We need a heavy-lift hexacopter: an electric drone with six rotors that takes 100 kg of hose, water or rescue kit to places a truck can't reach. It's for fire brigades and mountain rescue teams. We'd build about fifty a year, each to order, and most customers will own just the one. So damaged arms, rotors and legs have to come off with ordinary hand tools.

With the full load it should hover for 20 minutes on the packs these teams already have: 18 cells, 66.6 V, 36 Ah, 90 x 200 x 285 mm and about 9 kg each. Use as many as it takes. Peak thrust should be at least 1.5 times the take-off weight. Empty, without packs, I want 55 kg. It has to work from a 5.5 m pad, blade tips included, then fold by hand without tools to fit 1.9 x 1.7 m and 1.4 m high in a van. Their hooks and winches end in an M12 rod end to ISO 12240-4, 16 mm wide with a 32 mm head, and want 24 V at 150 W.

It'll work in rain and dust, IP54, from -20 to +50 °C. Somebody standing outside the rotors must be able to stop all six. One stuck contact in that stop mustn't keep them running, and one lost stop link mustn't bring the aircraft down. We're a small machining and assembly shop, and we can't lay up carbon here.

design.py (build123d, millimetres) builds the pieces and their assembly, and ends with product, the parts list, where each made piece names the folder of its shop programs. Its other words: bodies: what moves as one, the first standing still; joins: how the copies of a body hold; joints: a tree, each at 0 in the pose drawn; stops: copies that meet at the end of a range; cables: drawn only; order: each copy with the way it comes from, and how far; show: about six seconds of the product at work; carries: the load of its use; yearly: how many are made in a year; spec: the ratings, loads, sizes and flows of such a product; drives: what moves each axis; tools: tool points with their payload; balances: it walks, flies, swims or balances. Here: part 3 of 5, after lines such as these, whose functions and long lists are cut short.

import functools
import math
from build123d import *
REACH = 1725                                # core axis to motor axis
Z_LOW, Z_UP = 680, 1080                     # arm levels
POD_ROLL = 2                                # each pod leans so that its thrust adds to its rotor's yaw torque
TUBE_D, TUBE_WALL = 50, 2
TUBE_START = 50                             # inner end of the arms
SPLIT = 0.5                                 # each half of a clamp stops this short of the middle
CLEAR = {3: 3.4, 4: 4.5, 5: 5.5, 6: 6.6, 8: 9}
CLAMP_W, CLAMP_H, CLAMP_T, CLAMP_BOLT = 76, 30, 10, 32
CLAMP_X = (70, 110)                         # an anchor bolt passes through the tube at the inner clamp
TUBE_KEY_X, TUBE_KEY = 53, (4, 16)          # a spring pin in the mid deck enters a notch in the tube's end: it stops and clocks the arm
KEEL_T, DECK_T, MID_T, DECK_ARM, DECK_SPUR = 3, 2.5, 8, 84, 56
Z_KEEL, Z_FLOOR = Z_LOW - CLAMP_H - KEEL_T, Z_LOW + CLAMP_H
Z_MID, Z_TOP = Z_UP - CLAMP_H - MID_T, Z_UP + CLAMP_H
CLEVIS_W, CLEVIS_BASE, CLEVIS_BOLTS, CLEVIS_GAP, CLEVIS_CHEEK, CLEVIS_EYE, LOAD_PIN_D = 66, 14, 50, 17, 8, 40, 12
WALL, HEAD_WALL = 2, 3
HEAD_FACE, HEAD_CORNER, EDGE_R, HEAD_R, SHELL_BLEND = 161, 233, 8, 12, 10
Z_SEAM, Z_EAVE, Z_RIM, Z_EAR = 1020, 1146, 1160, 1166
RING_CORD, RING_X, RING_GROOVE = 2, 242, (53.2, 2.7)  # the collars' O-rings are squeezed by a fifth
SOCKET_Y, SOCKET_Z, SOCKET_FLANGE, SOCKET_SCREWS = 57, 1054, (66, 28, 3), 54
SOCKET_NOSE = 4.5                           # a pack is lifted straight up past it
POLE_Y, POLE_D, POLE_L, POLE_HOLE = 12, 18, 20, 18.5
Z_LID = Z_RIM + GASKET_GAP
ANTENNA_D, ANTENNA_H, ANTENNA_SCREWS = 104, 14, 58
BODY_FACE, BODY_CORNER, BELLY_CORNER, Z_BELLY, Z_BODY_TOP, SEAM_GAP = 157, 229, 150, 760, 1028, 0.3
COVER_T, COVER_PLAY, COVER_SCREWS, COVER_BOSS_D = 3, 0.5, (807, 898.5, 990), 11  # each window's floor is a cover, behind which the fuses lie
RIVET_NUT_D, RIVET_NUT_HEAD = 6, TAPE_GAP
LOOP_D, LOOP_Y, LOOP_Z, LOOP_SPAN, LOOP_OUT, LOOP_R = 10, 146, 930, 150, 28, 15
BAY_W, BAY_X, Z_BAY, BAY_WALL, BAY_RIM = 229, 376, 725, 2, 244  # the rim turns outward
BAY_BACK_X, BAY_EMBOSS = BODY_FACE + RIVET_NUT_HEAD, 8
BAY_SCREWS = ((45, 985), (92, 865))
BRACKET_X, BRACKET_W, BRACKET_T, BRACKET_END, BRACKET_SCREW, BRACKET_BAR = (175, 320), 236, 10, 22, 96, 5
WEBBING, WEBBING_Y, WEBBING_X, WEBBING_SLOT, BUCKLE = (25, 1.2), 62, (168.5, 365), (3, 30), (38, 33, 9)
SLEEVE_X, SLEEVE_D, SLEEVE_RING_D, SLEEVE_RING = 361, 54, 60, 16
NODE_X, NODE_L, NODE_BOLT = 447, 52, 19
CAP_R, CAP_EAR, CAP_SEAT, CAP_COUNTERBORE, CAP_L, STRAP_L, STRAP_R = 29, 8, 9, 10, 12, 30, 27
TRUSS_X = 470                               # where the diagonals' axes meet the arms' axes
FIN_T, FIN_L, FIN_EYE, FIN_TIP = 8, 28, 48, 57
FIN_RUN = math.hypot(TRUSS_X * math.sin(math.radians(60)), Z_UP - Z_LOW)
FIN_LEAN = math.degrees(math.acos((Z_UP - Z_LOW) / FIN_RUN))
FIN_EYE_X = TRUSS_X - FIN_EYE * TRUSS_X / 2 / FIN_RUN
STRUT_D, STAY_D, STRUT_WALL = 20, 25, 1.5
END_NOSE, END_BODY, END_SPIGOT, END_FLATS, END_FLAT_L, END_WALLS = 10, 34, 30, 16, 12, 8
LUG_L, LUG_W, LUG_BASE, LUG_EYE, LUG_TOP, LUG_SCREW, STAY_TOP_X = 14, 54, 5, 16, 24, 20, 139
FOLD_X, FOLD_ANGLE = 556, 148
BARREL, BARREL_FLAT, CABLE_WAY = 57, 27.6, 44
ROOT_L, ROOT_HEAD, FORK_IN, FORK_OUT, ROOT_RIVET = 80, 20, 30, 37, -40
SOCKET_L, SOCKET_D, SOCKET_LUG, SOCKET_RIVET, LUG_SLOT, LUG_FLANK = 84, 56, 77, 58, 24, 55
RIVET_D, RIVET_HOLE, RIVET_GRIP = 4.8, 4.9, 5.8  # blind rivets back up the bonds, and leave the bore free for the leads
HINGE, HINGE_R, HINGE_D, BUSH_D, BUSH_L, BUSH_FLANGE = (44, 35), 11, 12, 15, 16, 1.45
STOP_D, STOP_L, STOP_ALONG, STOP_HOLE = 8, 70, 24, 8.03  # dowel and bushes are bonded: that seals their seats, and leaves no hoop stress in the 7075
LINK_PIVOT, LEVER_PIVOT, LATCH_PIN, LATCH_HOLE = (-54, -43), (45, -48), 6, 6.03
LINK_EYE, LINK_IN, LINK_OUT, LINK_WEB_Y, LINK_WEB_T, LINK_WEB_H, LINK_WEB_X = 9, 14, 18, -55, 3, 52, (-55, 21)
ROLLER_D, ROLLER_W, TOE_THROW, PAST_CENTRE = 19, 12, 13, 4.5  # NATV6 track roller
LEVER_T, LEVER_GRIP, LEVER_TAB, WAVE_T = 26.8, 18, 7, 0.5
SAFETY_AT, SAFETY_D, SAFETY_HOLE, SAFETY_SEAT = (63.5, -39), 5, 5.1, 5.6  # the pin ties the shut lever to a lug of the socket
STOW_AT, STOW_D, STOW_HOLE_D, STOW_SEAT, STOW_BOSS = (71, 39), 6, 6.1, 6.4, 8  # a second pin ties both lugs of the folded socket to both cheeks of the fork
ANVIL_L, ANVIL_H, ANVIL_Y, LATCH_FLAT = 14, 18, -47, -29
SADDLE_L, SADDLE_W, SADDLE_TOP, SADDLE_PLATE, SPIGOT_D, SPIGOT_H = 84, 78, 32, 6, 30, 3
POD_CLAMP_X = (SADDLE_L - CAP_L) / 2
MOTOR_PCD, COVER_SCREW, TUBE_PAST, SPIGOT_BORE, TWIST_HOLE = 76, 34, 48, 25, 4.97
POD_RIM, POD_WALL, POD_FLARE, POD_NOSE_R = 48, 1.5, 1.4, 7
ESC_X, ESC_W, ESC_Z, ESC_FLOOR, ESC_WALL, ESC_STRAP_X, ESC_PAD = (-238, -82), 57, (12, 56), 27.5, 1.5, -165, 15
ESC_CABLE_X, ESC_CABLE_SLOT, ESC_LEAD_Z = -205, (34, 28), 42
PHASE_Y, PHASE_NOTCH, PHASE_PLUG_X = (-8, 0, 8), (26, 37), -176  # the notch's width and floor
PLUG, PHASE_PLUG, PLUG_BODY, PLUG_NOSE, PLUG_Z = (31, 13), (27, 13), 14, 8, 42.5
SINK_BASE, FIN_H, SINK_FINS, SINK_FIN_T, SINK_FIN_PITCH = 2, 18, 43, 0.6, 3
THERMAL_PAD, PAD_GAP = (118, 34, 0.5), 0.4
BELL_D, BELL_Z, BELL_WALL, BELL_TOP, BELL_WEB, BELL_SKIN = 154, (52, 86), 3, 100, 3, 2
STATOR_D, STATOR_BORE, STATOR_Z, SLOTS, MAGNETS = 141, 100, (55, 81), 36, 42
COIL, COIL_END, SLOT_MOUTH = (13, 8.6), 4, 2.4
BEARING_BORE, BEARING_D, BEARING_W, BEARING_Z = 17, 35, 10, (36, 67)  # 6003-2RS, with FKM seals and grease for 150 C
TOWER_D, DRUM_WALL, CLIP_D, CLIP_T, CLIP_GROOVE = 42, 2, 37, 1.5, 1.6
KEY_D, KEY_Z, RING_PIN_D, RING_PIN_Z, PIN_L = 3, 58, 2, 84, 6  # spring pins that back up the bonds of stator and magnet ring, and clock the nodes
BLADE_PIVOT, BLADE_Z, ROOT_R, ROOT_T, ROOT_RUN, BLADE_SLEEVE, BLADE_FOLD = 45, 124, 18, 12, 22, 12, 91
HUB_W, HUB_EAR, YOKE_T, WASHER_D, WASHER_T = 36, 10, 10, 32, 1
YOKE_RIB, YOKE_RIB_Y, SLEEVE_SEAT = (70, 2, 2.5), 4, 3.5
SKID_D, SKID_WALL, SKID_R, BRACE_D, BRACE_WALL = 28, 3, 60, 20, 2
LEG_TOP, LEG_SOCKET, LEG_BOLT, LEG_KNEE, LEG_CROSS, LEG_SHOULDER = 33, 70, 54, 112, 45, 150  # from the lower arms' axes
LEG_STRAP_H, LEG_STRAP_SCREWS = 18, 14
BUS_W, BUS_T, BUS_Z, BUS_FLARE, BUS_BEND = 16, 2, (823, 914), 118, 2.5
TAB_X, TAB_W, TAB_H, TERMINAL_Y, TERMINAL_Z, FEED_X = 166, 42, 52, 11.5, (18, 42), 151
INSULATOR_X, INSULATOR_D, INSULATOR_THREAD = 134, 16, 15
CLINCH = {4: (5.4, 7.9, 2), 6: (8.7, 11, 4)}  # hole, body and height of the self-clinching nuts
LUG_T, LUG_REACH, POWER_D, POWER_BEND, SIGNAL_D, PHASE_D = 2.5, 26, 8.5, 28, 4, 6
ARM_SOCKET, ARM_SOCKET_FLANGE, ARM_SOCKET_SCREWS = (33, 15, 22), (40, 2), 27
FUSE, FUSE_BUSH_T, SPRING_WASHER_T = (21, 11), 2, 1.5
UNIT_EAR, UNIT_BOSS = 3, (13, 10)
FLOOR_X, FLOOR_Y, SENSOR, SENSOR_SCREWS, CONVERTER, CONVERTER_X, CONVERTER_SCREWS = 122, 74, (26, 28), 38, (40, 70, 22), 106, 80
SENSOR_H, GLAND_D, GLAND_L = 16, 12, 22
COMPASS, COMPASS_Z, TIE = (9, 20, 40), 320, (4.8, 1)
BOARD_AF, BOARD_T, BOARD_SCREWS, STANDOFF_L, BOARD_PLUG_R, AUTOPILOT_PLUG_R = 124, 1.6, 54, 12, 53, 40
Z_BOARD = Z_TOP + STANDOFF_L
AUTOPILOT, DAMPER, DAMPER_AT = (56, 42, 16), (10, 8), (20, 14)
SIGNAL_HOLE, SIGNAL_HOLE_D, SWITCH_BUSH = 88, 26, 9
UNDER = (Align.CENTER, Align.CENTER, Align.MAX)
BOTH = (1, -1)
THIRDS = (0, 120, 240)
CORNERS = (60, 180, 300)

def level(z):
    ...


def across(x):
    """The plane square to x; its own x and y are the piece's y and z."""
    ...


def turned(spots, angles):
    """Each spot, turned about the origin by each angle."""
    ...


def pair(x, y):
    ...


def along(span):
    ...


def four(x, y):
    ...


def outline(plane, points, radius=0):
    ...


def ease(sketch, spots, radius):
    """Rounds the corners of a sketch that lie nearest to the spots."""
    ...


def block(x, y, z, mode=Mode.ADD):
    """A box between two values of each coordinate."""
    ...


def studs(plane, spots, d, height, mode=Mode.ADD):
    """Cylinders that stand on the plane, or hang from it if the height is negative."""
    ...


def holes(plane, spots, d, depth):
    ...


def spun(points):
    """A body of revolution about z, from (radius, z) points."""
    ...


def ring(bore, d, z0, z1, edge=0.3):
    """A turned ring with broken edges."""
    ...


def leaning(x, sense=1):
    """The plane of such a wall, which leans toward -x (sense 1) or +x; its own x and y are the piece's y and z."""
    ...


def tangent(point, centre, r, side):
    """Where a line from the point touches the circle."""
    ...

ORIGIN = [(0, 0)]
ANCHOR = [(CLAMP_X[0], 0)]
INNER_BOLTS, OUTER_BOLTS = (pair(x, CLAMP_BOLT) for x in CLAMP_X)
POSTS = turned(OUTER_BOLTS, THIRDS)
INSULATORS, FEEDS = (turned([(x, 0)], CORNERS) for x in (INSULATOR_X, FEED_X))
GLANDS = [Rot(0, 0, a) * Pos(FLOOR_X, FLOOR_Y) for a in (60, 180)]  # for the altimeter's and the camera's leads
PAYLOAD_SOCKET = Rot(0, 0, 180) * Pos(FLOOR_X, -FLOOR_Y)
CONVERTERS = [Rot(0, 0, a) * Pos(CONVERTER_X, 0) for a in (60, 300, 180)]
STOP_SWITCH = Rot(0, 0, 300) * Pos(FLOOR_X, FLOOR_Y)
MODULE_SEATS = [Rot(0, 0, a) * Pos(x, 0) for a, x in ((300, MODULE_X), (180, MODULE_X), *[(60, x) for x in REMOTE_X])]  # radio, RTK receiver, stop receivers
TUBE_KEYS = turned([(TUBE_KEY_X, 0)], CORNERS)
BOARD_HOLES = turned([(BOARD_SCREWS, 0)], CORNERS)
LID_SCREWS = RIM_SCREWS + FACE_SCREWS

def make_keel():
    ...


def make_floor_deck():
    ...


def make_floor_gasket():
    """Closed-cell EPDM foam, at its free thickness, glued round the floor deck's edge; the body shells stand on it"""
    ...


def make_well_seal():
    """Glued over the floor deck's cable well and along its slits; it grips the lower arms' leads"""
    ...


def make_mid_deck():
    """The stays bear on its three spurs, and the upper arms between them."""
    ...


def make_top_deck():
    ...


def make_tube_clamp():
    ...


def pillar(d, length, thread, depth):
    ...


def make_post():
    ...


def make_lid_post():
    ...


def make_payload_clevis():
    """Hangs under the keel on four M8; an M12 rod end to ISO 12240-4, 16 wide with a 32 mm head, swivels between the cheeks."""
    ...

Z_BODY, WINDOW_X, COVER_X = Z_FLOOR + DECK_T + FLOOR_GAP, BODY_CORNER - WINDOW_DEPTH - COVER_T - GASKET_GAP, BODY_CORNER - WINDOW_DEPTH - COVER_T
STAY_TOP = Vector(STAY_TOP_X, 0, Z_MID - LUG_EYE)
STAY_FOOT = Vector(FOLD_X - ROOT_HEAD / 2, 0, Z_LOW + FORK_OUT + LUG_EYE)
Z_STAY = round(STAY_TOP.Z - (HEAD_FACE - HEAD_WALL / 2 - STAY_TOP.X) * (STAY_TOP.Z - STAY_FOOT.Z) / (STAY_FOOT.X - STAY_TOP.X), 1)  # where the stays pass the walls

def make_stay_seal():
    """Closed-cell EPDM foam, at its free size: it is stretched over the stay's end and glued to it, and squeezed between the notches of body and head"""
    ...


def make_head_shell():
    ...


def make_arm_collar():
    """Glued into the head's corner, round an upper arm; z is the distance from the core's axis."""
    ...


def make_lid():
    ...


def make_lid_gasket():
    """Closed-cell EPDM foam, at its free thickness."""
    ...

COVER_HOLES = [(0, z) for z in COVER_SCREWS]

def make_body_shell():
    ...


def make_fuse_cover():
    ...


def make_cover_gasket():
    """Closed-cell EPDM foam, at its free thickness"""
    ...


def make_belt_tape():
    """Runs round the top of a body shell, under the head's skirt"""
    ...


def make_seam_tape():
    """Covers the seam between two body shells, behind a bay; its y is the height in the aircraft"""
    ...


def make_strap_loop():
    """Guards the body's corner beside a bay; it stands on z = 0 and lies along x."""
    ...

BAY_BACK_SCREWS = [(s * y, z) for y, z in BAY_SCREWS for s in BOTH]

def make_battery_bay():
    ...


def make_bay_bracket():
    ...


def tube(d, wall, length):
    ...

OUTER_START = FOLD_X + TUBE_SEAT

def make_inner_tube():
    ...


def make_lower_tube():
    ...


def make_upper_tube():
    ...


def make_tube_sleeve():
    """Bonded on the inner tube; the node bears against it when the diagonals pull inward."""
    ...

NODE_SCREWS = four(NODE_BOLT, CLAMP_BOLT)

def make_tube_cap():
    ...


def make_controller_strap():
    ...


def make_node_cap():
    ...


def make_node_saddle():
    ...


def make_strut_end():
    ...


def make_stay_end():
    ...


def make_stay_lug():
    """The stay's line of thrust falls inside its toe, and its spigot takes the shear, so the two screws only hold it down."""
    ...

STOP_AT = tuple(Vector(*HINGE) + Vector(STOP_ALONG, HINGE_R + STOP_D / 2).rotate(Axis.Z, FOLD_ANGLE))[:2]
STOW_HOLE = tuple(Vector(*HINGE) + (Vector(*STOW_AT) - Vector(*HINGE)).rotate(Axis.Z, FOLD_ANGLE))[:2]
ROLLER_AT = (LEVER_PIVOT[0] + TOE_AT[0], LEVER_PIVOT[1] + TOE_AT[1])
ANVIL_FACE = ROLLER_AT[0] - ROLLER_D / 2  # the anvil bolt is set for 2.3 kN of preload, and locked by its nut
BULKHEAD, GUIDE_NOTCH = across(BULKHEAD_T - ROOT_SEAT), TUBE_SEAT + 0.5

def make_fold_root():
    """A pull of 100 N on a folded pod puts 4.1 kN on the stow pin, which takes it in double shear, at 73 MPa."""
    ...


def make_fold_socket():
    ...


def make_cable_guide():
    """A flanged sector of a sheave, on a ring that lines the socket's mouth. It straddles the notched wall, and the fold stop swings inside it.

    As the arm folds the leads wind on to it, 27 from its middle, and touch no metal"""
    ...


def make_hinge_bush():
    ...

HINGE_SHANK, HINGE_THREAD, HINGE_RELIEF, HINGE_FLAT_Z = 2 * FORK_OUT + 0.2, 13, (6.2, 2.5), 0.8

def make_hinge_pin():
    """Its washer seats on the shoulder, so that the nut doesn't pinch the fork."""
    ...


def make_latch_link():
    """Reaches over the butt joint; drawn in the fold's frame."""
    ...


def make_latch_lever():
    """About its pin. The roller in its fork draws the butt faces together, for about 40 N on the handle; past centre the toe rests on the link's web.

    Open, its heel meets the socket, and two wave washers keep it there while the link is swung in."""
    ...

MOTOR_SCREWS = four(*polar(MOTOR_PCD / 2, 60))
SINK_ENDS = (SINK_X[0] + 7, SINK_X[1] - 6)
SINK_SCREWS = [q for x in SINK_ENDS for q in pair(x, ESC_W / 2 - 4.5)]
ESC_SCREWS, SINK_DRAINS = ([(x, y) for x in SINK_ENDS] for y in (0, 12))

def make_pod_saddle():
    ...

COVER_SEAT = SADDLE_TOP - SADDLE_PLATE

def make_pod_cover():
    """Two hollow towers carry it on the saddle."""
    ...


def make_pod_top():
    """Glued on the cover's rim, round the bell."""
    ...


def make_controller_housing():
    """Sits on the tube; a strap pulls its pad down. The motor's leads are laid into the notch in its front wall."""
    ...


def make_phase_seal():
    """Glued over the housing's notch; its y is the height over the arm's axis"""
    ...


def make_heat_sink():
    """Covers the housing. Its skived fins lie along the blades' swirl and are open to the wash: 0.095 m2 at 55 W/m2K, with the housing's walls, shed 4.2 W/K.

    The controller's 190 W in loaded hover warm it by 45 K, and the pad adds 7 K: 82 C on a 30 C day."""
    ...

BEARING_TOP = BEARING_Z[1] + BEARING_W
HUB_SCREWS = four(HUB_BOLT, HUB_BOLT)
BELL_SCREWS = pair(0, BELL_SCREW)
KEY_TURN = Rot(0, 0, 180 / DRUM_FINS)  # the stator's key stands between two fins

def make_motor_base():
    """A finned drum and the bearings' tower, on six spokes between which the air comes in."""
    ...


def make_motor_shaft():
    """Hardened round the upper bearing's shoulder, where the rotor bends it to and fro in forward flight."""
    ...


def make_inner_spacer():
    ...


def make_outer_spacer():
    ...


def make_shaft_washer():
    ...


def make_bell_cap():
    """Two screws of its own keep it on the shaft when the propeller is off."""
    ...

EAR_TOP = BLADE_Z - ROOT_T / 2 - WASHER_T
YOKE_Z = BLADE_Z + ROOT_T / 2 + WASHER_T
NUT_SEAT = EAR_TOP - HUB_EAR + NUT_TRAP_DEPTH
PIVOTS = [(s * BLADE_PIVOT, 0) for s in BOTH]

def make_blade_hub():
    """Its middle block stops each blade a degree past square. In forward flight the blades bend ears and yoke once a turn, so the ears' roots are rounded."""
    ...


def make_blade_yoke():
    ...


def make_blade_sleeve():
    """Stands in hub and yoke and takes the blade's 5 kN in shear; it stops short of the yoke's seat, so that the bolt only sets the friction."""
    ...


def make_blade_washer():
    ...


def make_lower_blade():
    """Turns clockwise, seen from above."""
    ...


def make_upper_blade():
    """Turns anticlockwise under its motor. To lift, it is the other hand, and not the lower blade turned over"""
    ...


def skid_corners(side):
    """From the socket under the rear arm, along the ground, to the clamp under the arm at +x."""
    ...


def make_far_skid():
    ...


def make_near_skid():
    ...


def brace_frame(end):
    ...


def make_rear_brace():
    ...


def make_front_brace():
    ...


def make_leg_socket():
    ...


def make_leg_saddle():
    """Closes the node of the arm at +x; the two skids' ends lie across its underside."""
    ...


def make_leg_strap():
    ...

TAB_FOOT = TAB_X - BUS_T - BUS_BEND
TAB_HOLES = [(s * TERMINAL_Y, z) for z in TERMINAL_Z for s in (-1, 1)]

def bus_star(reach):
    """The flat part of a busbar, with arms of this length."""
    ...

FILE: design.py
def make_busbar():
    """One for each pole. Behind each cover a tab stands up beside an insulator, with the terminals of two packs over those of two arms.

    These four balance each other, so an arm of the star carries 155 A only when both packs of its corner fail."""
    with BuildPart() as p:
        add(bus_star(TAB_FOOT))
        for a in CORNERS:
            with BuildSketch(Plane(Rot(0, 0, a) * Plane.XZ.location)) as s:
                Polygon((TAB_FOOT - 1, 0), (TAB_X, 0), (TAB_X, TAB_H), (TAB_X - BUS_T, TAB_H), (TAB_X - BUS_T, BUS_T), (TAB_FOOT - 1, BUS_T), align=None)
                ease(s, [(TAB_X, 0)], BUS_BEND + BUS_T)
                ease(s, [(TAB_X - BUS_T, BUS_T)], BUS_BEND)
            extrude(amount=TAB_W / 2, both=True)
            holes(Plane(Rot(0, 0, a) * across(TAB_X).location), TAB_HOLES, CLINCH[6][0], -BUS_T)
        holes(Plane.XY, FEEDS, CLINCH[4][0], BUS_T)
    return p.part


def make_long_insulator():
    return pillar(INSULATOR_D, BUS_Z[0] - Z_FLOOR - DECK_T, 5, INSULATOR_THREAD)


def make_short_insulator():
    return pillar(INSULATOR_D, BUS_Z[1] - BUS_Z[0] - BUS_T, 5, INSULATOR_THREAD)

def make_hub_board():
    with BuildPart() as p:
        with BuildSketch():
            RegularPolygon(BOARD_AF / 2, 6, major_radius=False, rotation=30)
        extrude(amount=BOARD_T)
        holes(Plane.XY, BOARD_HOLES, 3.2, BOARD_T)
    return p.part


# ================================================================ standard parts, to their standards' sizes
HEADS = {3: 5.5, 4: 7, 5: 8.5, 6: 10, 8: 13}                           # ISO 4762
DOMES = {3: (5.7, 1.65), 4: (7.6, 2.2), 5: (9.5, 2.75), 6: (10.5, 3.3), 8: (14, 4.4)}  # ISO 7380
NUTS = {3: (5.5, 2.4, 4), 5: (8, 4.7, 6.2), 6: (10, 5.2, 7), 8: (13, 6.8, 9.2)}          # ISO 7040


def hexagon(z, across_flats, height, mode=Mode.ADD):
    with BuildSketch(level(z)) as s:
        RegularPolygon(across_flats / 2, 6, major_radius=False)
    extrude(s.sketch, height, mode=mode)


def shank(d, length):
    return [(d / 2, 0), (d / 2, 0.1 * d - length), (0.4 * d, -length), (0, -length)]


@functools.cache
def cap_screw(d, length):
    r = HEADS[d] / 2
    with BuildPart() as p:
        add(spun([(0, d), (r - 0.08 * d, d), (r, 0.9 * d), (r, 0), *shank(d, length)]))
        hexagon(d, 0.8 * d, -0.55 * d, Mode.SUBTRACT)
    return p.part


@functools.cache
def button_screw(d, length):
    across_head, h = DOMES[d]
    with BuildPart() as p:
        add(spun([(0, h), (0.4 * d, h), (0.45 * across_head, 0.4 * h), (across_head / 2, 0.15 * h), (across_head / 2, 0), *shank(d, length)]))
        hexagon(h, 0.6 * d, -0.6 * h, Mode.SUBTRACT)
    return p.part


@functools.cache
def flat_screw(d, length):
    """ISO 10642; the top of its head lies on z = 0."""
    r, sunk = 1.12 * d, 0.62 * d
    with BuildPart() as p:
        add(spun([(0, 0), (r, 0), (d / 2, -sunk), *shank(d, length)[1:]]))
        hexagon(0, 2 * d / 3, -0.4 * d, Mode.SUBTRACT)
    return p.part


EYE_THREAD = 9.5


def make_eye_bolt():
    """ISO 7379: cheeks and fin bear on the ground shoulder, and the nut seats on its end."""
    r, tip = 2.99, -END_FLATS - EYE_THREAD
    with BuildPart() as p:
        add(spun([(0, 4.5), (4.6, 4.5), (5, 4.1), (5, 0), (r, 0), (r, -END_FLATS), (2.5, -END_FLATS), (2.5, tip + 0.5), (2, tip), (0, tip)]))
        hexagon(4.5, 3, -2.5, Mode.SUBTRACT)
    return p.part


def make_blind_rivet():
    """As set; its dome lies on z = 0."""
    r = RIVET_D / 2
    return spun([(0, 0.8), (1.4, 0.8), (1.4, 1.5), (3, 1.2), (4.75, 0.3), (4.75, 0), (r, 0), (r, -RIVET_GRIP), (3.3, -RIVET_GRIP), (3.3, -RIVET_GRIP - 1.8), (2, -RIVET_GRIP - 3), (0, -RIVET_GRIP - 3)])


def make_gland():
    """Its thread points to -z."""
    with BuildPart() as p:
        add(spun([(0, -8), (GLAND_D / 2, -8), (GLAND_D / 2, 5.5), (8.3, 5.5), (8.3, 16), (7.9, 17), (6, GLAND_L), (0, GLAND_L)]))
        hexagon(0, 15, 3.5)
        holes(level(-8), ORIGIN, SIGNAL_D + 1, GLAND_L + 8)
    return p.part


def tapping_screw():
    d, length, across_head, h = 2.9, 9.5, 5.5, 2.4
    with BuildPart() as p:
        add(spun([(0, h), (0.33 * across_head, h), (across_head / 2, 0.55 * h), (across_head / 2, 0), (d / 2, 0), (d / 2, 0.8 * d - length), (0.1 * d, -length), (0, -length)]))
        block((-0.4, 0.4), (-1.6, 1.6), (h - 1.2, h), Mode.SUBTRACT)
        block((-1.6, 1.6), (-0.4, 0.4), (h - 1.2, h), Mode.SUBTRACT)
    return p.part


@functools.cache
def lock_nut(d):
    across_flats, body, h = NUTS[d]
    with BuildPart() as p:
        hexagon(0, across_flats, body)
        add(spun([(0, body), (0.47 * across_flats, body), (0.4 * across_flats, h), (0, h)]))
        holes(Plane.XY, ORIGIN, d, h)
    return p.part


@functools.cache
def dowel(d, length):
    return spun([(0, 0), (0.4 * d, 0), (d / 2, 0.1 * d), (d / 2, length - 0.1 * d), (0.4 * d, length), (0, length)])


@functools.cache
def bush(bore, d, z0, z1):
    """Washers, inserts, standoffs and bearing rings."""
    return spun([(bore / 2, z0), (d / 2, z0), (d / 2, z1), (bore / 2, z1)])


@functools.cache
def hex_bolt(length):
    """M6."""
    with BuildPart() as p:
        hexagon(0, 10, 4)
        add(spun([(0, 0), *shank(6, length)]))
    return p.part


def thin_nut(d=6, across_flats=10):
    with BuildPart() as p:
        hexagon(0, across_flats, d / 2)
        holes(Plane.XY, ORIGIN, d, d / 2)
    return p.part


def make_rivet_nut():
    """Closed at its end. Its head lies on z = 0; the bulge behind the wall isn't drawn"""
    return spun([(0, -11), (0, -12), (RIVET_NUT_D / 2, -12), (RIVET_NUT_D / 2, 0), (4.5, 0), (4.5, RIVET_NUT_HEAD), (2, RIVET_NUT_HEAD), (2, -11)])


def clinch_nut(d):
    """Its body stands on z = 0."""
    shank_d, body, h = CLINCH[d]
    return spun([(d / 2, -0.9), (shank_d / 2, -0.9), (shank_d / 2, 0), (body / 2, 0), (body / 2, h), (d / 2, h)])


def make_insulator_stud():
    return spun([(0, 0), *shank(5, 25)])


def make_circlip():
    """DIN 472, for a 35 mm bore."""
    with BuildPart() as p:
        add(bush(31, CLIP_D, 0, CLIP_T))
        block((10, 20), (-3, 3), (0, CLIP_T), Mode.SUBTRACT)
    return p.part


CLIP_AT = 2 * LINK_OUT + 0.2


def make_latch_pin():
    r = LATCH_PIN / 2 - 0.01
    return spun([(0, 2), (4.6, 2), (5, 1.6), (5, 0), (r, 0), (r, -CLIP_AT), (2.5, -CLIP_AT), (2.5, -CLIP_AT - 0.75), (r, -CLIP_AT - 0.75), (r, -39.5), (r - 0.5, -40), (0, -40)])


def make_latch_clip():
    """DIN 6799, for a 5 mm groove."""
    with BuildPart() as p:
        add(bush(5, 11, 0, 0.7))
        block((0, 6), (-2.05, 2.05), (0, 0.7), Mode.SUBTRACT)
    return p.part


def make_collar_ring():
    with BuildPart() as p:
        Torus((TUBE_D + RING_CORD) / 2, RING_CORD / 2)
    return p.part


def ball_lock_pin(d, length):
    r = d / 2 - 0.02
    return spun([(0, 1.1 * d + 2), (0.3 * d, 1.1 * d + 2), (0.3 * d, 1.1 * d), (d, 1.1 * d), (d, 0.7 * d), (0.7 * d, 0.5 * d), (0.8 * d, 0), (r, 0), (r, 1 - length), (r - 0.8, -length), (0, -length)])


# ================================================================ bought units
def make_stator():
    """Wound tooth by tooth and varnished, with open slots between the coils; three leads with a plug leave the block at -x."""
    (z0, z1), middle = STATOR_Z, (STATOR_D + STATOR_BORE) / 4
    with BuildPart() as p:
        with BuildSketch(level(z0)):
            Circle(STATOR_D / 2)
            Circle(middle + COIL[0] / 2 - 0.1, mode=Mode.SUBTRACT)
            with PolarLocations(STATOR_D / 2, SLOTS, 180 / SLOTS):
                Rectangle(10, SLOT_MOUTH, mode=Mode.SUBTRACT)
            Circle(middle - COIL[0] / 2 + 0.3)
            Circle(STATOR_BORE / 2, mode=Mode.SUBTRACT)
            with Locations(KEY_TURN * Pos(STATOR_BORE / 2, 0)):
                Rectangle(4.6, KEY_D + 0.1, mode=Mode.SUBTRACT)
            with PolarLocations(middle, SLOTS):
                Rectangle(*COIL)
        extrude(amount=z1 - z0)
        with PolarLocations(middle, SLOTS):
            with Locations((0, 0, (z0 + z1) / 2)):
                Box(*COIL, z1 - z0 + 2 * COIL_END)
        block((-64, -56), (-15, 15), (ESC_LEAD_Z - 5, z0 - COIL_END))
    return p.part


def make_magnet_ring():
    inside = BELL_D / 2 - BELL_WALL
    with BuildPart() as p:
        add(bush(2 * inside, BELL_D, *BELL_Z))
        with PolarLocations(inside - 1, MAGNETS):
            with Locations((0, 0, sum(STATOR_Z) / 2)):
                Box(3.6, 8.4, STATOR_Z[1] - STATOR_Z[0])
        holes(across(-BELL_D / 2), [(0, RING_PIN_Z)], RING_PIN_D, BELL_D)
    return p.part


def plug_nose(size, play=0):
    """On z = 0. It is rounded at one end only, so that it goes in one way round, and the barb of its latch stands out at +y."""
    half, barb = size[1] / 2 - 2, PLUG_NOSE / 2 - play / 2
    with BuildPart() as p:
        with BuildSketch() as s:
            Rectangle(size[0] - 4 + 2 * play, 2 * (half + play))
            fillet(s.vertices().group_by(Axis.X)[-1], 4)
        extrude(amount=PLUG_NOSE + play)
        extrude(outline(Plane.YZ, [(half, barb), (half + 0.6 + play, barb), (half + 7 * play, PLUG_NOSE), (half - 0.5, PLUG_NOSE)]), 3 + play, both=True)
    return p.part


def plug(size):
    """Its shoulder lies on z = 0; a thumb on the latch's arm frees it."""
    arm = size[1] / 2 - 2
    with BuildPart() as p:
        with BuildSketch():
            SlotOverall(*size)
        extrude(amount=-PLUG_BODY)
        add(plug_nose(size))
        with BuildSketch(level(3 - PLUG_BODY)):
            with Locations((0, arm + 1)):
                Rectangle(7.2, 6)
            with Locations((0, arm - 0.5)):
                Rectangle(6, 1, mode=Mode.SUBTRACT)
        extrude(amount=PLUG_BODY - 3, mode=Mode.SUBTRACT)
        with BuildSketch():
            with Locations((0, arm - 1)):
                Rectangle(7.2, 2)
            with Locations((0, arm - 0.5)):
                Rectangle(6, 1, mode=Mode.SUBTRACT)
        extrude(amount=PLUG_NOSE, mode=Mode.SUBTRACT)
    return p.part


def make_arm_plug():
    """One at each end of an outer arm's two power leads and its signal lead."""
    return plug(PLUG)


def make_phase_plug():
    return plug(PHASE_PLUG)


ESC_PLUG = Pos(ESC_CABLE_X, 0, PLUG_Z) * Rot(0, 0, 90)
MOTOR_PLUG = Plane((PHASE_PLUG_X, 0, ESC_LEAD_Z), (0, -1, 0), (-1, 0, 0)).location * Rot(0, 0, 180)
FOLD_PLUG = Pos(0, 0, ARM_SOCKET_FLANGE[1]) * Rot(0, 0, 90) * Rot(180, 0, 0)  # on its socket


def make_motor_controller():
    """Hangs under the heat sink by two ears: the transistors' plate on top, then the board, with the arm's and the motor's sockets and the capacitors below."""
    top, middle = ESC_Z[1] - PAD_GAP, sum(SINK_ENDS) / 2
    board = top - 6
    with BuildPart() as p:
        block((middle - 60, middle + 60), (-25, 25), (board, board + 2))
        block((middle - 60, middle + 60), (-18, 18), (board + 2, top))
        with BuildSketch(level(board)):
            with Locations((middle, 0)):
                SlotCenterToCenter(SINK_ENDS[1] - SINK_ENDS[0], 8)
        extrude(amount=top - board)
        studs(level(top), ESC_SCREWS, 8, PAD_GAP)
        block((ESC_CABLE_X - 8, ESC_CABLE_X + 8), (-17, 17), (PLUG_Z, board))
        block((PHASE_PLUG_X - 12, PHASE_PLUG_X), (-15, 15), (ESC_LEAD_Z - 7, board))
        add([ESC_PLUG * plug_nose(PLUG, 0.1), MOTOR_PLUG * plug_nose(PHASE_PLUG, 0.1)], mode=Mode.SUBTRACT)
        studs(across(middle), [(s * 19.5, board - 4.5) for s in BOTH], 10, 56)
        holes(level(ESC_Z[1]), ESC_SCREWS, 3, board - ESC_Z[1])
    return p.part


def make_thermal_pad():
    """At its free thickness."""
    with BuildPart() as p:
        Box(*THERMAL_PAD, align=UNDER)
    return p.part


def make_arm_socket():
    """Its flange lies on z = 0 and shuts the inner arm against rain; the leads to the core are potted in its back."""
    with BuildPart() as p:
        studs(Plane.XY, ORIGIN, *ARM_SOCKET_FLANGE)
        with BuildSketch():
            SlotOverall(*ARM_SOCKET[:2], rotation=90)
        extrude(amount=-ARM_SOCKET[2])
        add(FOLD_PLUG * plug_nose(PLUG, 0.1), mode=Mode.SUBTRACT)
        holes(Plane.XY, along(ARM_SOCKET_SCREWS), 3.2, ARM_SOCKET_FLANGE[1])
    return p.part


def make_pack_socket():
    """Its z is the face's normal, and its x runs level; the leads are potted in the backs of its poles. The two small pins are the pack's CAN.

    The power pins have insulating tips, and their metal lies deep in a 2 mm gap, out of a finger's reach. The square end of its nose keys the plug."""
    (wide, high, thick), poles = SOCKET_FLANGE, along(2 * POLE_Y)
    with BuildPart() as p:
        with BuildSketch():
            RectangleRounded(wide, high, 9)
        extrude(amount=thick)
        with BuildSketch(level(thick)) as s:
            Rectangle(wide - 22, high - 4)
            fillet(s.vertices().group_by(Axis.X)[0], 7)
            fillet(s.vertices().group_by(Axis.X)[-1], 3)
        extrude(amount=SOCKET_NOSE - thick)
        studs(Plane.XY, poles, POLE_D, -POLE_L)
        holes(level(SOCKET_NOSE), poles, 11, -16)
        studs(level(SOCKET_NOSE - 16), poles, 7, 15.5)
        holes(level(SOCKET_NOSE), pair(0, 4), 4, 1 - SOCKET_NOSE)
        studs(level(1), pair(0, 4), 1.2, SOCKET_NOSE - 1.5)
        holes(Plane.XY, along(SOCKET_SCREWS), 3.2, thick)
    return p.part


def make_pack_strap():
    """Goes over its pack and under both brackets, so that the frame holds the pack down."""
    (wide, thick), (back, front), floor, bar = WEBBING, WEBBING_X, Z_BAY + BAY_WALL, Z_BAY - BRACKET_BAR
    back, front = back + WEBBING_SLOT[0] / 2, front - WEBBING_SLOT[0] / 2
    loop = [(back, floor), (back, bar), (BRACKET_X[1] + BRACKET_T / 2, bar), (front, Z_BAY), (front, floor)]
    with BuildPart() as p:
        with BuildSketch(Plane.XZ):
            inside = Polygon(*loop, align=None)
            offset(amount=thick)
            add(inside, mode=Mode.SUBTRACT)
        extrude(amount=wide / 2, both=True)
    return p.part


def make_strap_buckle():
    """Its cam isn't drawn"""
    with BuildPart() as p:
        with BuildSketch():
            RectangleRounded(BUCKLE[0], BUCKLE[1], 4)
        extrude(amount=BUCKLE[2])
    return p.part


def terminal_fuse():
    """Lies on the plus busbar's tab round the terminal's screw, with the lug on top; the screw clamps the stack, and no load passes the fuse's element."""
    with BuildPart() as p:
        with BuildSketch():
            RectangleRounded(FUSE[0], FUSE[0], 3)
            Circle(4.2, mode=Mode.SUBTRACT)
        extrude(amount=FUSE[1])
    return p.part


def make_arm_fuse():
    return terminal_fuse()


def make_fuse_bush():
    """Keeps the screw off the lug, so that all current passes the fuse."""
    return spun([(3.05, -10), (4.1, -10), (4.1, 0), (7, 0), (7, FUSE_BUSH_T), (3.05, FUSE_BUSH_T)])


def make_pack_fuse():
    return terminal_fuse()


def make_cable_lug(screw=6):
    with BuildPart() as p:
        block((-screw, 12), (-screw, screw), (0, LUG_T))
        studs(across(10), [(0, 4.6)], 9, LUG_REACH - 10)
        holes(Plane.XY, ORIGIN, screw + 0.4, LUG_T)
    return p.part


def module(size, span=0, ribs=0):
    """A cased unit that stands on z = 0, with two ears for M3 screws so far apart."""
    with BuildPart() as p:
        with BuildSketch():
            RectangleRounded(size[0], size[1], 4)
        extrude(amount=size[2])
        if ribs:
            with Locations((0, 0, size[2])):
                with GridLocations(size[0] / (ribs + 2), 0, ribs, 1):
                    Box(2.5, size[1], 8, mode=Mode.SUBTRACT)
        if span:
            with BuildSketch():
                SlotCenterToCenter(span, 12, rotation=90)
            extrude(amount=UNIT_EAR)
            holes(Plane.XY, pair(0, span / 2), CLEAR[3], UNIT_EAR)
    return p.part


def floor_unit(size, span, ribs=0, nose=None):
    """Screwed to the floor deck from below, on its own flange seal; its plug stands up through the deck."""
    with BuildPart() as p:
        add(Rot(180, 0, 0) * module(size, span, ribs))
        studs(Plane.XY, ORIGIN, *UNIT_BOSS)
        if nose:
            studs(level(-size[2]), ORIGIN, nose[0], -nose[1])
    return p.part


def sensor(nose):
    """Screwed under a fold root, clear of the load, and looks down; its lead leaves at -x"""
    with BuildPart() as p:
        add(Rot(180, 0, 0) * module((*SENSOR, SENSOR_H), SENSOR_SCREWS))
        studs(level(-SENSOR_H), ORIGIN, nose[0], -nose[1])
    return p.part


def compass_plan():
    """About the leg's axis, with the case at +x."""
    with BuildSketch() as s:
        with Locations(((SKID_D + COMPASS[0]) / 2 - 3, 0)):
            RectangleRounded(COMPASS[0] + 6, COMPASS[1], 3)
    return s.sketch


def make_compass():
    """Stuck and tied to a leg, 360 below the arms' currents"""
    with BuildPart() as p:
        extrude(compass_plan(), COMPASS[2] / 2, both=True)
        Cylinder(SKID_D / 2 + 0.02, COMPASS[2], mode=Mode.SUBTRACT)
    return p.part


def make_compass_tie():
    corner = (SKID_D / 2 + COMPASS[0], COMPASS[1] / 2)
    with BuildPart() as p:
        with BuildSketch():
            for grow, mode in ((TIE[1], Mode.ADD), (0, Mode.SUBTRACT)):
                r, (x, y) = SKID_D / 2 + grow, (v + grow for v in corner)
                Polygon(*ORIGIN, tangent((x, -y), ORIGIN[0], r, -1), (x, -y), (x, y), tangent((x, y), ORIGIN[0], r, 1), align=None, mode=mode)
                Circle(r, mode=mode)
        extrude(amount=TIE[0] / 2, both=True)
    return p.part


def make_stop_switch():
    """Its shoulder lies on the deck; the bush and the toggle point down through it."""
    with BuildPart() as p:
        block((-11, 11), (-6.5, 6.5), (0, 11))
        block((-9, 9), (-0.4, 0.4), (11, 16))
        studs(Plane.XY, ORIGIN, 6, -SWITCH_BUSH)
        studs(level(-SWITCH_BUSH), ORIGIN, 3, -11)
    return p.part


def make_gnss_antenna():
    """Its flange is screwed up against the lid's three bosses."""
    with BuildPart() as p:
        add(spun([(0, -2), (ANTENNA_SCREWS + 5, -2), (ANTENNA_SCREWS + 5, 0), (ANTENNA_D / 2, 0), (ANTENNA_D / 2 - 4, ANTENNA_H), (0, ANTENNA_H)]))
        holes(Plane.XY, turned([(ANTENNA_SCREWS, 0)], THIRDS), 3.2, -2)
    return p.part


# ================================================================ places
FLIP, HERE = Rot(180, 0, 0), Location()
ALL, LOWER, UPPER = range(6), (0, 2, 4), (1, 3, 5)
UPRIGHT = [Rot(0, 0, 60 * i) * Pos(0, 0, Z_UP if i % 2 else Z_LOW) for i in ALL]
ARMS = [UPRIGHT[i] * (FLIP if i % 2 else HERE) for i in ALL]
NODES = [arm * Pos(NODE_X, 0, 0) for arm in ARMS]
FOLDS = [arm * Pos(FOLD_X, 0, 0) for arm in ARMS]
PODS = [ARMS[i] * Pos(REACH, 0, 0) * Rot(POD_ROLL if i % 2 else -POD_ROLL, 0, 0) for i in ALL]
HUBS = [pod * Rot(0, 0, 90) for pod in PODS]
BLADES = [Rot(0, 0, a) * Pos(BLADE_PIVOT, 0, BLADE_Z) for a in (0, 180)]
FACES = [Rot(0, 0, a) for a in THIRDS]
TIPS = [Rot(0, 0, a) for a in CORNERS]
OUTWARD = Plane.YZ.location  # turns a piece's z along +x


def on(frames, places):
    return [frame * place for frame in frames for place in places]


def up(spots, z):
    return [Pos(*p, z) for p in spots]


def down(spots, z):
    return [Pos(*p, z) * FLIP for p in spots]


def facing(plane, spots):
    return [plane.location * Pos(*p) for p in spots]


def eye(side):
    """A diagonal's end on a node's fin: z runs along the strut, and y along its bolt, which has its head at +y."""
    return Rot(-side * FIN_LEAN, 0, 0) * Pos(FIN_EYE_X, 0, FIN_EYE) * Rot(0, -math.degrees(math.atan2(TRUSS_X / 2, FIN_RUN)), 0) * Rot(0, 0, 90 - 90 * side)


DIAGONALS = [(i, (i + side) % 6, side) for i in LOWER for side in BOTH]
STRUT_EYES = [ARMS[k] * eye(side) for i, j, side in DIAGONALS for k in (i, j)]
STRUT_L = (STRUT_EYES[0].position - STRUT_EYES[1].position).length - 2 * END_BODY
STAY_LEAN = (STAY_TOP - STAY_FOOT).get_angle(Vector(0, 0, 1))
STAY_EYES = on(FACES, [Pos(STAY_FOOT) * Rot(0, -STAY_LEAN, 0), Pos(STAY_TOP) * Rot(0, 180 - STAY_LEAN, 0)])
STAY_L = (STAY_TOP - STAY_FOOT).length - 2 * END_BODY
STAY_LUGS = on(FACES, [Pos(STAY_FOOT) * Pos(0, 0, -LUG_EYE), Pos(STAY_TOP_X, 0, Z_MID) * Rot(0, 180, 0)])
BRACKETS = on([ARMS[i] for i in LOWER], [Pos(x, 0, 0) for x in BRACKET_X])
TUBE_CAPS = on(PODS, [Pos(s * POD_CLAMP_X, 0, 0) for s in BOTH]) + BRACKETS
SOCKETS = on(FACES, [leaning(HEAD_FACE).location * Pos(s * SOCKET_Y, SOCKET_Z) * Rot(0, 0, 90 - 90 * s) for s in (-1, 1)])  # the plus pole, at +x, is the outer one
LOOPS = [tip * Rot(0, 0, -60 * s) * place * Rot(0, 0, 90) for tip in TIPS for s in BOTH for place in facing(leaning(BODY_FACE), [(s * LOOP_Y, LOOP_Z)])]
RIVET_NUTS = [tip * Rot(0, 0, -60 * s) * place for tip in TIPS for s in BOTH for place in facing(leaning(BODY_FACE), [(s * y, z) for y, z in BAY_SCREWS])]
COVER_NUTS = on(TIPS, facing(across(COVER_X - RIVET_NUT_HEAD), COVER_HOLES))
ARM_MINUS, PACK_MINUS, ARM_PLUS, PACK_PLUS = (  # z points to the cover, and x along the lug
    on(TIPS, [Plane((TAB_X, s * TERMINAL_Y, bus + z), (0, s, 0), (1, 0, 0)).location for s in (-1, 1)]) for bus in BUS_Z for z in TERMINAL_Z)
MINUS, PLUS = ARM_MINUS + PACK_MINUS, ARM_PLUS + PACK_PLUS
FUSE_LUGS = on(PLUS, [Pos(0, 0, FUSE[1])])
WASHER_SEATS = on(MINUS, [Pos(0, 0, LUG_T)]) + on(FUSE_LUGS, [Pos(0, 0, LUG_T + FUSE_BUSH_T)])
ARM_SOCKETS = on(FOLDS, [BULKHEAD.location])
MODULES = on(MODULE_SEATS, up(ORIGIN, Z_TOP + DECK_T))
SENSORS = on(FOLDS[2::2], [Pos(-ROOT_HEAD / 2, 0, -FORK_OUT)])  # altimeter, camera
LEG = skid_corners(1)[1:3]
ON_LEG = Plane(origin=LEG[0] + (LEG[1] - LEG[0]) * ((COMPASS_Z - LEG[0].Z) / (LEG[1].Z - LEG[0].Z)), x_dir=(LEG[0] - LEG[1]).cross(Vector(1, 0, 0)), z_dir=LEG[0] - LEG[1]).location
UNDER_FLOOR = on([*GLANDS, PAYLOAD_SOCKET, STOP_SWITCH, *CONVERTERS], [Pos(0, 0, Z_FLOOR)])
SAFETY_PINS = [FOLDS[i] * Pos(*SAFETY_AT) * (FLIP if i % 2 else HERE) * Pos(0, 0, LEVER_T / 2) for i in ALL]
STOW_PINS = [FOLDS[i] * Pos(*STOW_HOLE) * (FLIP if i % 2 else HERE) * Pos(0, 0, FORK_OUT) for i in ALL]
LOAD_PIN = Pos(0, -CLEVIS_GAP / 2 - CLEVIS_CHEEK, Z_KEEL - CLEVIS_EYE) * Rot(90, 0, 0)
Z_AUTOPILOT = Z_BOARD + BOARD_T + DAMPER[1]
BOARD_PLUGS = {  # the azimuth that each plug faces, its distance from the middle, and its offset sideways from that line
    **{name: (azimuth, BOARD_PLUG_R, y) for name, (azimuth, y) in {
        **{f"ESC{i + 1}": (120 * (i // 2), 21 if i % 2 else -21) for i in ALL}, "STOP_A": (0, -6), "STOP_B": (0, 6), "ALTIMETER": (120, -6), "PAYLOAD": (120, 6), "CAMERA": (240, 0),
        "POWER_A": (60, -17), "REMOTE_A": (60, 11), "REMOTE_B": (60, 22.5), "AUTOPILOT_C": (180, -15), "RTK": (180, 11.5), "PACKS": (180, 22), "RADIO": (300, -17), "POWER_B": (300, 17)}.items()},
    "AUTOPILOT_A": (90, AUTOPILOT_PLUG_R, 0), "AUTOPILOT_B": (270, AUTOPILOT_PLUG_R, 0)}


def copies(places, piece):
    return [place * piece for place in places]


if __name__ == "__main__":
    assembly = Compound(children=[
        Pos(0, 0, Z_KEEL) * make_keel(),  # Keel-1
        Pos(0, 0, Z_FLOOR) * make_floor_deck(),  # Floor deck-1
        Pos(0, 0, Z_FLOOR + DECK_T) * make_well_seal(),  # Well seal-1
        Pos(0, 0, Z_FLOOR + DECK_T) * make_floor_gasket(),  # Floor gasket-1
        Pos(0, 0, Z_MID) * make_mid_deck(),  # Mid deck-1
        *copies(up(TUBE_KEYS, Z_MID), dowel(*TUBE_KEY)),  # Tube key
        Pos(0, 0, Z_TOP) * make_top_deck(),  # Top deck-1
        *copies([UPRIGHT[i] * Pos(x, 0, 0) * half for i in ALL for half in (FLIP, HERE) for x in CLAMP_X], make_tube_clamp()),  # Tube clamp
        *copies(on(FACES, up(ANCHOR + INNER_BOLTS, Z_FLOOR + DECK_T)), cap_screw(5, 75)),  # Lower hub bolt
        *copies(on(FACES, down(ANCHOR + INNER_BOLTS, Z_KEEL)), lock_nut(5)),  # Hub nut
        *copies(down(POSTS, Z_KEEL), cap_screw(5, 75)),  # Post bolt
        *copies(up(POSTS, Z_FLOOR + DECK_T), make_post()),  # Post
        *copies(up(POSTS, Z_MID + MID_T), button_screw(5, 16)),  # Post screw
        *copies(on(TIPS, up(INNER_BOLTS + OUTER_BOLTS, Z_TOP + DECK_T)), cap_screw(5, 70)),  # Upper hub bolt
        *copies(on(TIPS, up(ANCHOR, Z_TOP + DECK_T)), cap_screw(5, 70)),  # Upper anchor bolt
        Pos(0, 0, Z_KEEL) * make_payload_clevis(),  # Payload clevis-1
        *copies(up(four(CLEVIS_BOLTS / 2, CLEVIS_BOLTS / 2), Z_KEEL + KEEL_T), button_screw(8, 16)),  # Clevis screw
        LOAD_PIN * ball_lock_pin(LOAD_PIN_D, 43),  # Load pin-1

        *copies(TIPS, make_body_shell()),  # Body shell
        *copies(RIVET_NUTS + COVER_NUTS, make_rivet_nut()),  # Rivet nut
        *copies(TIPS, make_belt_tape()),  # Belt tape
        *copies(on(FACES, [leaning(BODY_FACE).location]), make_seam_tape()),  # Seam tape
        *copies(on(TIPS, [across(WINDOW_X).location]), make_cover_gasket()),  # Cover gasket
        *copies(on(TIPS, [across(COVER_X).location]), make_fuse_cover()),  # Fuse cover
        *copies(on(TIPS, facing(across(COVER_X + COVER_T), COVER_HOLES)), button_screw(4, 12)),  # Fuse cover screw
        *copies(LOOPS, make_strap_loop()),  # Strap loop
        *copies(on(LOOPS, down(along(LOOP_SPAN), -WALL)), button_screw(5, 10)),  # Loop screw
        make_head_shell(),  # Head shell-1
        *copies(on(UPRIGHT[1::2], [OUTWARD]), make_arm_collar()),  # Arm collar
        *copies(on(UPRIGHT[1::2], [Pos(RING_X, 0, 0) * OUTWARD]), make_collar_ring()),  # Collar ring
        *copies(SOCKETS, make_pack_socket()),  # Pack socket
        *copies(on(SOCKETS, up(along(SOCKET_SCREWS), SOCKET_FLANGE[2])), button_screw(3, 12)),  # Socket screw
        *copies(on(SOCKETS, down(along(SOCKET_SCREWS), -HEAD_WALL)), lock_nut(3)),  # Socket nut
        *copies(up(LID_SCREWS, Z_TOP + DECK_T), make_lid_post()),  # Lid post
        *copies(down(LID_SCREWS, Z_TOP), button_screw(4, 10)),  # Lid post screw
        Pos(0, 0, Z_RIM) * make_lid_gasket(),  # Lid gasket-1
        Pos(0, 0, Z_LID) * make_lid(),  # Lid-1
        *copies(up(LID_SCREWS, Z_LID + WALL), bush(4.3, 9, 0, 0.8)),  # Lid washer
        *copies(up(LID_SCREWS, Z_LID + WALL + 0.8), button_screw(4, 14)),  # Lid screw

        *copies(FACES, make_battery_bay()),  # Battery bay
        *copies(BRACKETS, make_bay_bracket()),  # Bay bracket
        *copies(on(BRACKETS, up(pair(0, BRACKET_SCREW), Z_BAY - Z_LOW + BAY_WALL)), button_screw(5, 12)),  # Bay floor screw
        *copies(on(FACES, facing(leaning(BAY_BACK_X + BAY_WALL), BAY_BACK_SCREWS)), button_screw(4, 12)),  # Bay back screw
        *copies(on(FACES, up(pair(0, WEBBING_Y), 0)), make_pack_strap()),  # Pack strap
        *copies(on(FACES, up(pair(BRACKET_X[1], WEBBING_Y), Z_BAY + BAY_WALL + WEBBING[1])), make_strap_buckle()),  # Strap buckle
        *copies(TUBE_CAPS, make_tube_cap()),  # Tube cap
        *copies(on(TUBE_CAPS, down(pair(0, CLAMP_BOLT), -CAP_SEAT)), cap_screw(5, 20)),  # Cap screw

        *copies(on(ARMS, [Pos(TUBE_START, 0, 0)]), make_inner_tube()),  # Inner tube
        *copies(on(ARMS, [Pos(SLEEVE_X, 0, 0) * OUTWARD]), make_tube_sleeve()),  # Tube sleeve
        *copies(NODES, make_node_saddle()),  # Node saddle
        *copies(on(NODES, down(ORIGIN, CAP_R)), dowel(KEY_D, PIN_L)),  # Node key
        *copies(NODES[1::2], make_node_cap()),  # Node cap
        *copies(NODES[2::2], make_leg_socket()),  # Leg socket
        *copies(on(NODES[1:], down(NODE_SCREWS, -CAP_SEAT)), cap_screw(5, 20)),  # Node screw
        NODES[0] * make_leg_saddle(),  # Leg saddle-1
        NODES[0] * Pos(0, 0, -LEG_CROSS) * make_leg_strap(),  # Leg strap-1

        *copies(on(NODES[:1], down(NODE_SCREWS, SPLIT - LEG_CROSS)), cap_screw(5, 55)),  # Leg saddle screw
        *copies(on(NODES[:1], down(four(NODE_BOLT, LEG_STRAP_SCREWS), -LEG_CROSS - LEG_STRAP_H)), cap_screw(5, 30)),  # Leg strap screw
        *copies(on(NODES[2::2], facing(across(SKID_D / 2 + 4), [(0, -LEG_BOLT)])), cap_screw(6, 45)),  # Leg bolt
        *copies(on(NODES[2::2], [Pos(-SKID_D / 2 - 4, 0, -LEG_BOLT) * Rot(0, -90, 0)]), lock_nut(6)),  # Leg nut
        make_far_skid(),  # Far skid-1
        make_near_skid(),  # Near skid-1
        brace_frame(0).location * make_rear_brace(),  # Rear brace-1
        brace_frame(1).location * make_front_brace(),  # Front brace-1

        *copies(on(STRUT_EYES[::2], [Pos(0, 0, END_BODY)]), tube(STRUT_D, STRUT_WALL, STRUT_L)),  # Diagonal tube
        *copies(STRUT_EYES, make_strut_end()),  # Strut end
        *copies(on(STAY_EYES[::2], [Pos(0, 0, END_BODY)]), tube(STAY_D, STRUT_WALL, STAY_L)),  # Stay tube
        *copies(STAY_EYES, make_stay_end()),  # Stay end
        *copies(on(FACES, facing(across(BODY_FACE - WALL), [(0, Z_STAY)])), make_stay_seal()),  # Stay seal
        *copies(on(STRUT_EYES + STAY_EYES, [Pos(0, END_FLATS / 2, 0) * Rot(-90, 0, 0)]), make_eye_bolt()),  # Eye bolt
        *copies(on(STRUT_EYES + STAY_EYES, [Pos(0, -END_FLATS / 2, 0) * Rot(90, 0, 0)]), lock_nut(5)),  # Eye nut
        *copies(STAY_LUGS, make_stay_lug()),  # Stay lug
        *copies(on(STAY_LUGS, up(pair(0, LUG_SCREW), LUG_BASE)), button_screw(5, 12)),  # Lug screw

        *copies(FOLDS, make_fold_root()),  # Fold root
        *copies(FOLDS, make_fold_socket()),  # Fold socket
        *copies(FOLDS, make_cable_guide()),  # Cable guide
        *copies(ARM_SOCKETS, make_arm_socket()),  # Arm socket
        *copies(on(ARM_SOCKETS, up(along(ARM_SOCKET_SCREWS), ARM_SOCKET_FLANGE[1])), button_screw(3, 6)),  # Arm socket screw
        *copies(on(FOLDS, [place for x in (ROOT_RIVET, SOCKET_RIVET) for place in up([(x, 0)], BARREL / 2) + down([(x, 0)], -BARREL / 2)]), make_blind_rivet()),  # Blind rivet
        *copies(on(FOLDS, up([HINGE], BARREL / 2) + down([HINGE], -BARREL / 2)), make_hinge_bush()),  # Hinge bush
        *copies(on(FOLDS, up([HINGE], FORK_OUT)), make_hinge_pin()),  # Hinge pin
        *copies(on(FOLDS, down([HINGE], FORK_OUT - HINGE_SHANK)), bush(8.4, 16, 0, 1.6)),  # Hinge washer
        *copies(on(FOLDS, down([HINGE], FORK_OUT - HINGE_SHANK - 1.6)), lock_nut(8)),  # Hinge nut
        *copies(on(FOLDS, up([STOP_AT], -STOP_L / 2)), dowel(STOP_D, STOP_L)),  # Fold stop
        *copies(FOLDS, make_latch_link()),  # Latch link
        *copies(on(FOLDS, [Pos(*LEVER_PIVOT)]), make_latch_lever()),  # Latch lever
        *copies(on(FOLDS, up([LEVER_PIVOT], LEVER_T / 2) + down([LEVER_PIVOT], -LEVER_T / 2)), bush(6.4, 12, 0, WAVE_T)),  # Lever washer
        *copies(on(FOLDS, [Pos(*ROLLER_AT)]), bush(LATCH_PIN, 12, -ROLLER_W / 2, ROLLER_W / 2)),  # Roller inner ring
        *copies(on(FOLDS, [Pos(*ROLLER_AT)]), bush(12.1, ROLLER_D, 0.5 - ROLLER_W / 2, ROLLER_W / 2 - 0.5)),  # Roller outer ring
        *copies(on(FOLDS, up([ROLLER_AT], -13)), dowel(LATCH_PIN, 26)),  # Roller pin
        *copies(on(FOLDS, up([LINK_PIVOT, LEVER_PIVOT], LINK_OUT)), make_latch_pin()),  # Latch pin
        *copies(on(FOLDS, [Pos(*p, LINK_OUT - CLIP_AT) * Rot(180, 0, a) for p, a in ((LINK_PIVOT, 0), (LEVER_PIVOT, 180))]), make_latch_clip()),  # Latch clip
        *copies(on(FOLDS, facing(across(ANVIL_FACE - 4), [(ANVIL_Y, 0)])), hex_bolt(16)),  # Anvil bolt
        *copies(on(FOLDS, facing(across(ANVIL_L), [(ANVIL_Y, 0)])), thin_nut()),  # Anvil nut
        *copies(SAFETY_PINS, ball_lock_pin(SAFETY_D, 33)),  # Safety pin
        *copies(STOW_PINS, ball_lock_pin(STOW_D, 2 * FORK_OUT + 8)),  # Stow pin

        *copies(on(ARMS[::2], [Pos(OUTER_START, 0, 0)]), make_lower_tube()),  # Lower tube
        *copies(on(ARMS[1::2], [Pos(OUTER_START, 0, 0)]), make_upper_tube()),  # Upper tube
        *copies(PODS, make_pod_saddle()),  # Pod saddle
        *copies(on(PODS, down([(POD_CLAMP_X, 0)], SADDLE_TOP)), dowel(5, 10)),  # Anti-twist pin
        *copies(PODS, make_pod_cover()),  # Pod cover
        *copies(on(PODS, [Pos(0, 0, POD_RIM)]), make_pod_top()),  # Pod top
        *copies(on(PODS, down(pair(0, COVER_SCREW), COVER_SEAT - 3)), cap_screw(4, 8)),  # Cover screw
        *copies(PODS, make_controller_housing()),  # Controller housing
        *copies(on(PODS, [across(ESC_X[1]).location]), make_phase_seal()),  # Phase seal
        *copies(on(PODS, [Pos(ESC_STRAP_X, 0, 0)]), make_controller_strap()),  # Controller strap
        *copies(on(PODS, down(pair(ESC_STRAP_X, CLAMP_BOLT), -CAP_SEAT)), cap_screw(5, 20)),  # Strap screw
        *copies(on(PODS, [Pos(0, 0, ESC_Z[1])]), make_heat_sink()),  # Heat sink
        *copies(on(PODS, [Pos(sum(SINK_ENDS) / 2, 0, ESC_Z[1])]), make_thermal_pad()),  # Thermal pad
        *copies(on(PODS, up(SINK_SCREWS, ESC_Z[1] + SINK_BASE)), cap_screw(3, 8)),  # Sink screw
        *copies(PODS, make_motor_controller()),  # Motor controller
        *copies(on(PODS, [ESC_PLUG]) + on(ARM_SOCKETS, [FOLD_PLUG]), make_arm_plug()),  # Arm plug
        *copies(on(PODS, [MOTOR_PLUG]), make_phase_plug()),  # Phase plug
        *copies(on(PODS, up(ESC_SCREWS, ESC_Z[1] + SINK_BASE)), cap_screw(3, 8)),  # Controller screw

        *copies(PODS, make_motor_base()),  # Motor base
        *copies(on(PODS, down(MOTOR_SCREWS, SADDLE_TOP - SADDLE_PLATE)), cap_screw(6, 16)),  # Motor screw
        *copies(PODS, make_stator()),  # Stator
        *copies(on(on(PODS, [KEY_TURN]), facing(across(STATOR_BORE / 2 + 2 - PIN_L), [(0, KEY_Z)])), dowel(KEY_D, PIN_L)),  # Stator key
        *copies(on(PODS, [Pos(0, 0, z) for z in BEARING_Z]), bush(23, BEARING_D, 0, BEARING_W)),  # Bearing outer ring
        *copies(on(PODS, [Pos(0, 0, z) for z in BEARING_Z]), ring(BEARING_BORE, 22.8, 0, BEARING_W)),  # Bearing inner ring
        *copies(on(PODS, [Pos(0, 0, BEARING_Z[0] + BEARING_W)]), make_outer_spacer()),  # Outer spacer
        *copies(on(PODS, [Pos(0, 0, BEARING_Z[0] + BEARING_W)]), make_inner_spacer()),  # Inner spacer
        *copies(on(PODS, [Pos(0, 0, BEARING_TOP)]), make_circlip()),  # Circlip
        *copies(PODS, make_motor_shaft()),  # Motor shaft
        *copies(on(PODS, down(ORIGIN, BEARING_Z[0])), make_shaft_washer()),  # Shaft washer
        *copies(on(PODS, down(ORIGIN, BEARING_Z[0] - 3)), button_screw(8, 16)),  # Shaft screw
        *copies(PODS, make_bell_cap()),  # Bell cap
        *copies(on(PODS, up(BELL_SCREWS, BELL_TOP - 0.04)), flat_screw(3, 8)),  # Bell screw
        *copies(PODS, make_magnet_ring()),  # Magnet ring
        *copies(on(on(PODS, [HERE, Rot(0, 0, 180)]), facing(across(BELL_D / 2 - PIN_L), [(0, RING_PIN_Z)])), dowel(RING_PIN_D, PIN_L)),  # Ring pin

        *copies(HUBS, make_blade_hub()),  # Blade hub
        *copies(on(HUBS, [Pos(0, 0, YOKE_Z)]), make_blade_yoke()),  # Blade yoke
        *copies(on(HUBS, up(HUB_SCREWS, YOKE_Z + YOKE_T)), button_screw(6, 50)),  # Rotor screw
        *copies(on(HUBS[::2], BLADES), make_lower_blade()),  # Lower blade
        *copies(on(HUBS[1::2], BLADES), make_upper_blade()),  # Upper blade
        *copies(on(HUBS, up(PIVOTS, EAR_TOP - SLEEVE_SEAT)), make_blade_sleeve()),  # Blade sleeve
        *copies(on(HUBS, up(PIVOTS, EAR_TOP) + up(PIVOTS, YOKE_Z - WASHER_T)), make_blade_washer()),  # Blade washer
        *copies(on(HUBS, up(PIVOTS, YOKE_Z + YOKE_T)), button_screw(8, 40)),  # Blade bolt
        *copies(on(HUBS, down(PIVOTS, NUT_SEAT)), lock_nut(8)),  # Blade nut

        *copies(up(INSULATORS, Z_FLOOR + DECK_T), make_long_insulator()),  # Long insulator
        *copies(up(INSULATORS, BUS_Z[0] + BUS_T), make_short_insulator()),  # Short insulator
        *copies(up(INSULATORS, BUS_Z[0] + 13.5), make_insulator_stud()),  # Insulator stud
        *copies(down(INSULATORS, Z_FLOOR) + up(INSULATORS, BUS_Z[1] + BUS_T), button_screw(5, 14)),  # Insulator screw
        *copies([Pos(0, 0, z) for z in BUS_Z], make_busbar()),  # Busbar
        *copies(on(MINUS + PLUS, down(ORIGIN, -BUS_T)), clinch_nut(6)),  # Terminal nut
        *copies([place for z in BUS_Z for place in up(FEEDS, z + BUS_T)], clinch_nut(4)),  # Feed nut
        *copies([place for z in BUS_Z for place in down(FEEDS, z)], button_screw(4, 6)),  # Feed screw
        *copies(MINUS, make_cable_lug()),  # Cable lug
        *copies(ARM_PLUS, make_arm_fuse()),  # Arm fuse
        *copies(PACK_PLUS, make_pack_fuse()),  # Pack fuse
        *copies(FUSE_LUGS, make_cable_lug(8)),  # Fuse lug
        *copies(on(FUSE_LUGS, [Pos(0, 0, LUG_T)]), make_fuse_bush()),  # Fuse bush
        *copies(WASHER_SEATS, bush(6.4, 14, 0, SPRING_WASHER_T)),  # Terminal washer
        *copies(on(WASHER_SEATS[:len(MINUS)], [Pos(0, 0, SPRING_WASHER_T)]), cap_screw(6, 12)),  # Terminal screw
        *copies(on(WASHER_SEATS[len(MINUS):], [Pos(0, 0, SPRING_WASHER_T)]), cap_screw(6, 25)),  # Fuse screw
        SENSORS[0] * sensor((24, 2)),  # Radar altimeter-1
        SENSORS[1] * sensor((14, 8)),  # Landing camera-1
        *copies(on(SENSORS, down(pair(0, SENSOR_SCREWS / 2), -UNIT_EAR)), button_screw(3, 8)),  # Sensor screw
        ON_LEG * make_compass(),  # Compass-1
        ON_LEG * make_compass_tie(),  # Compass tie-1
        *copies(on(UNDER_FLOOR[:2], [FLIP]), make_gland()),  # Gland
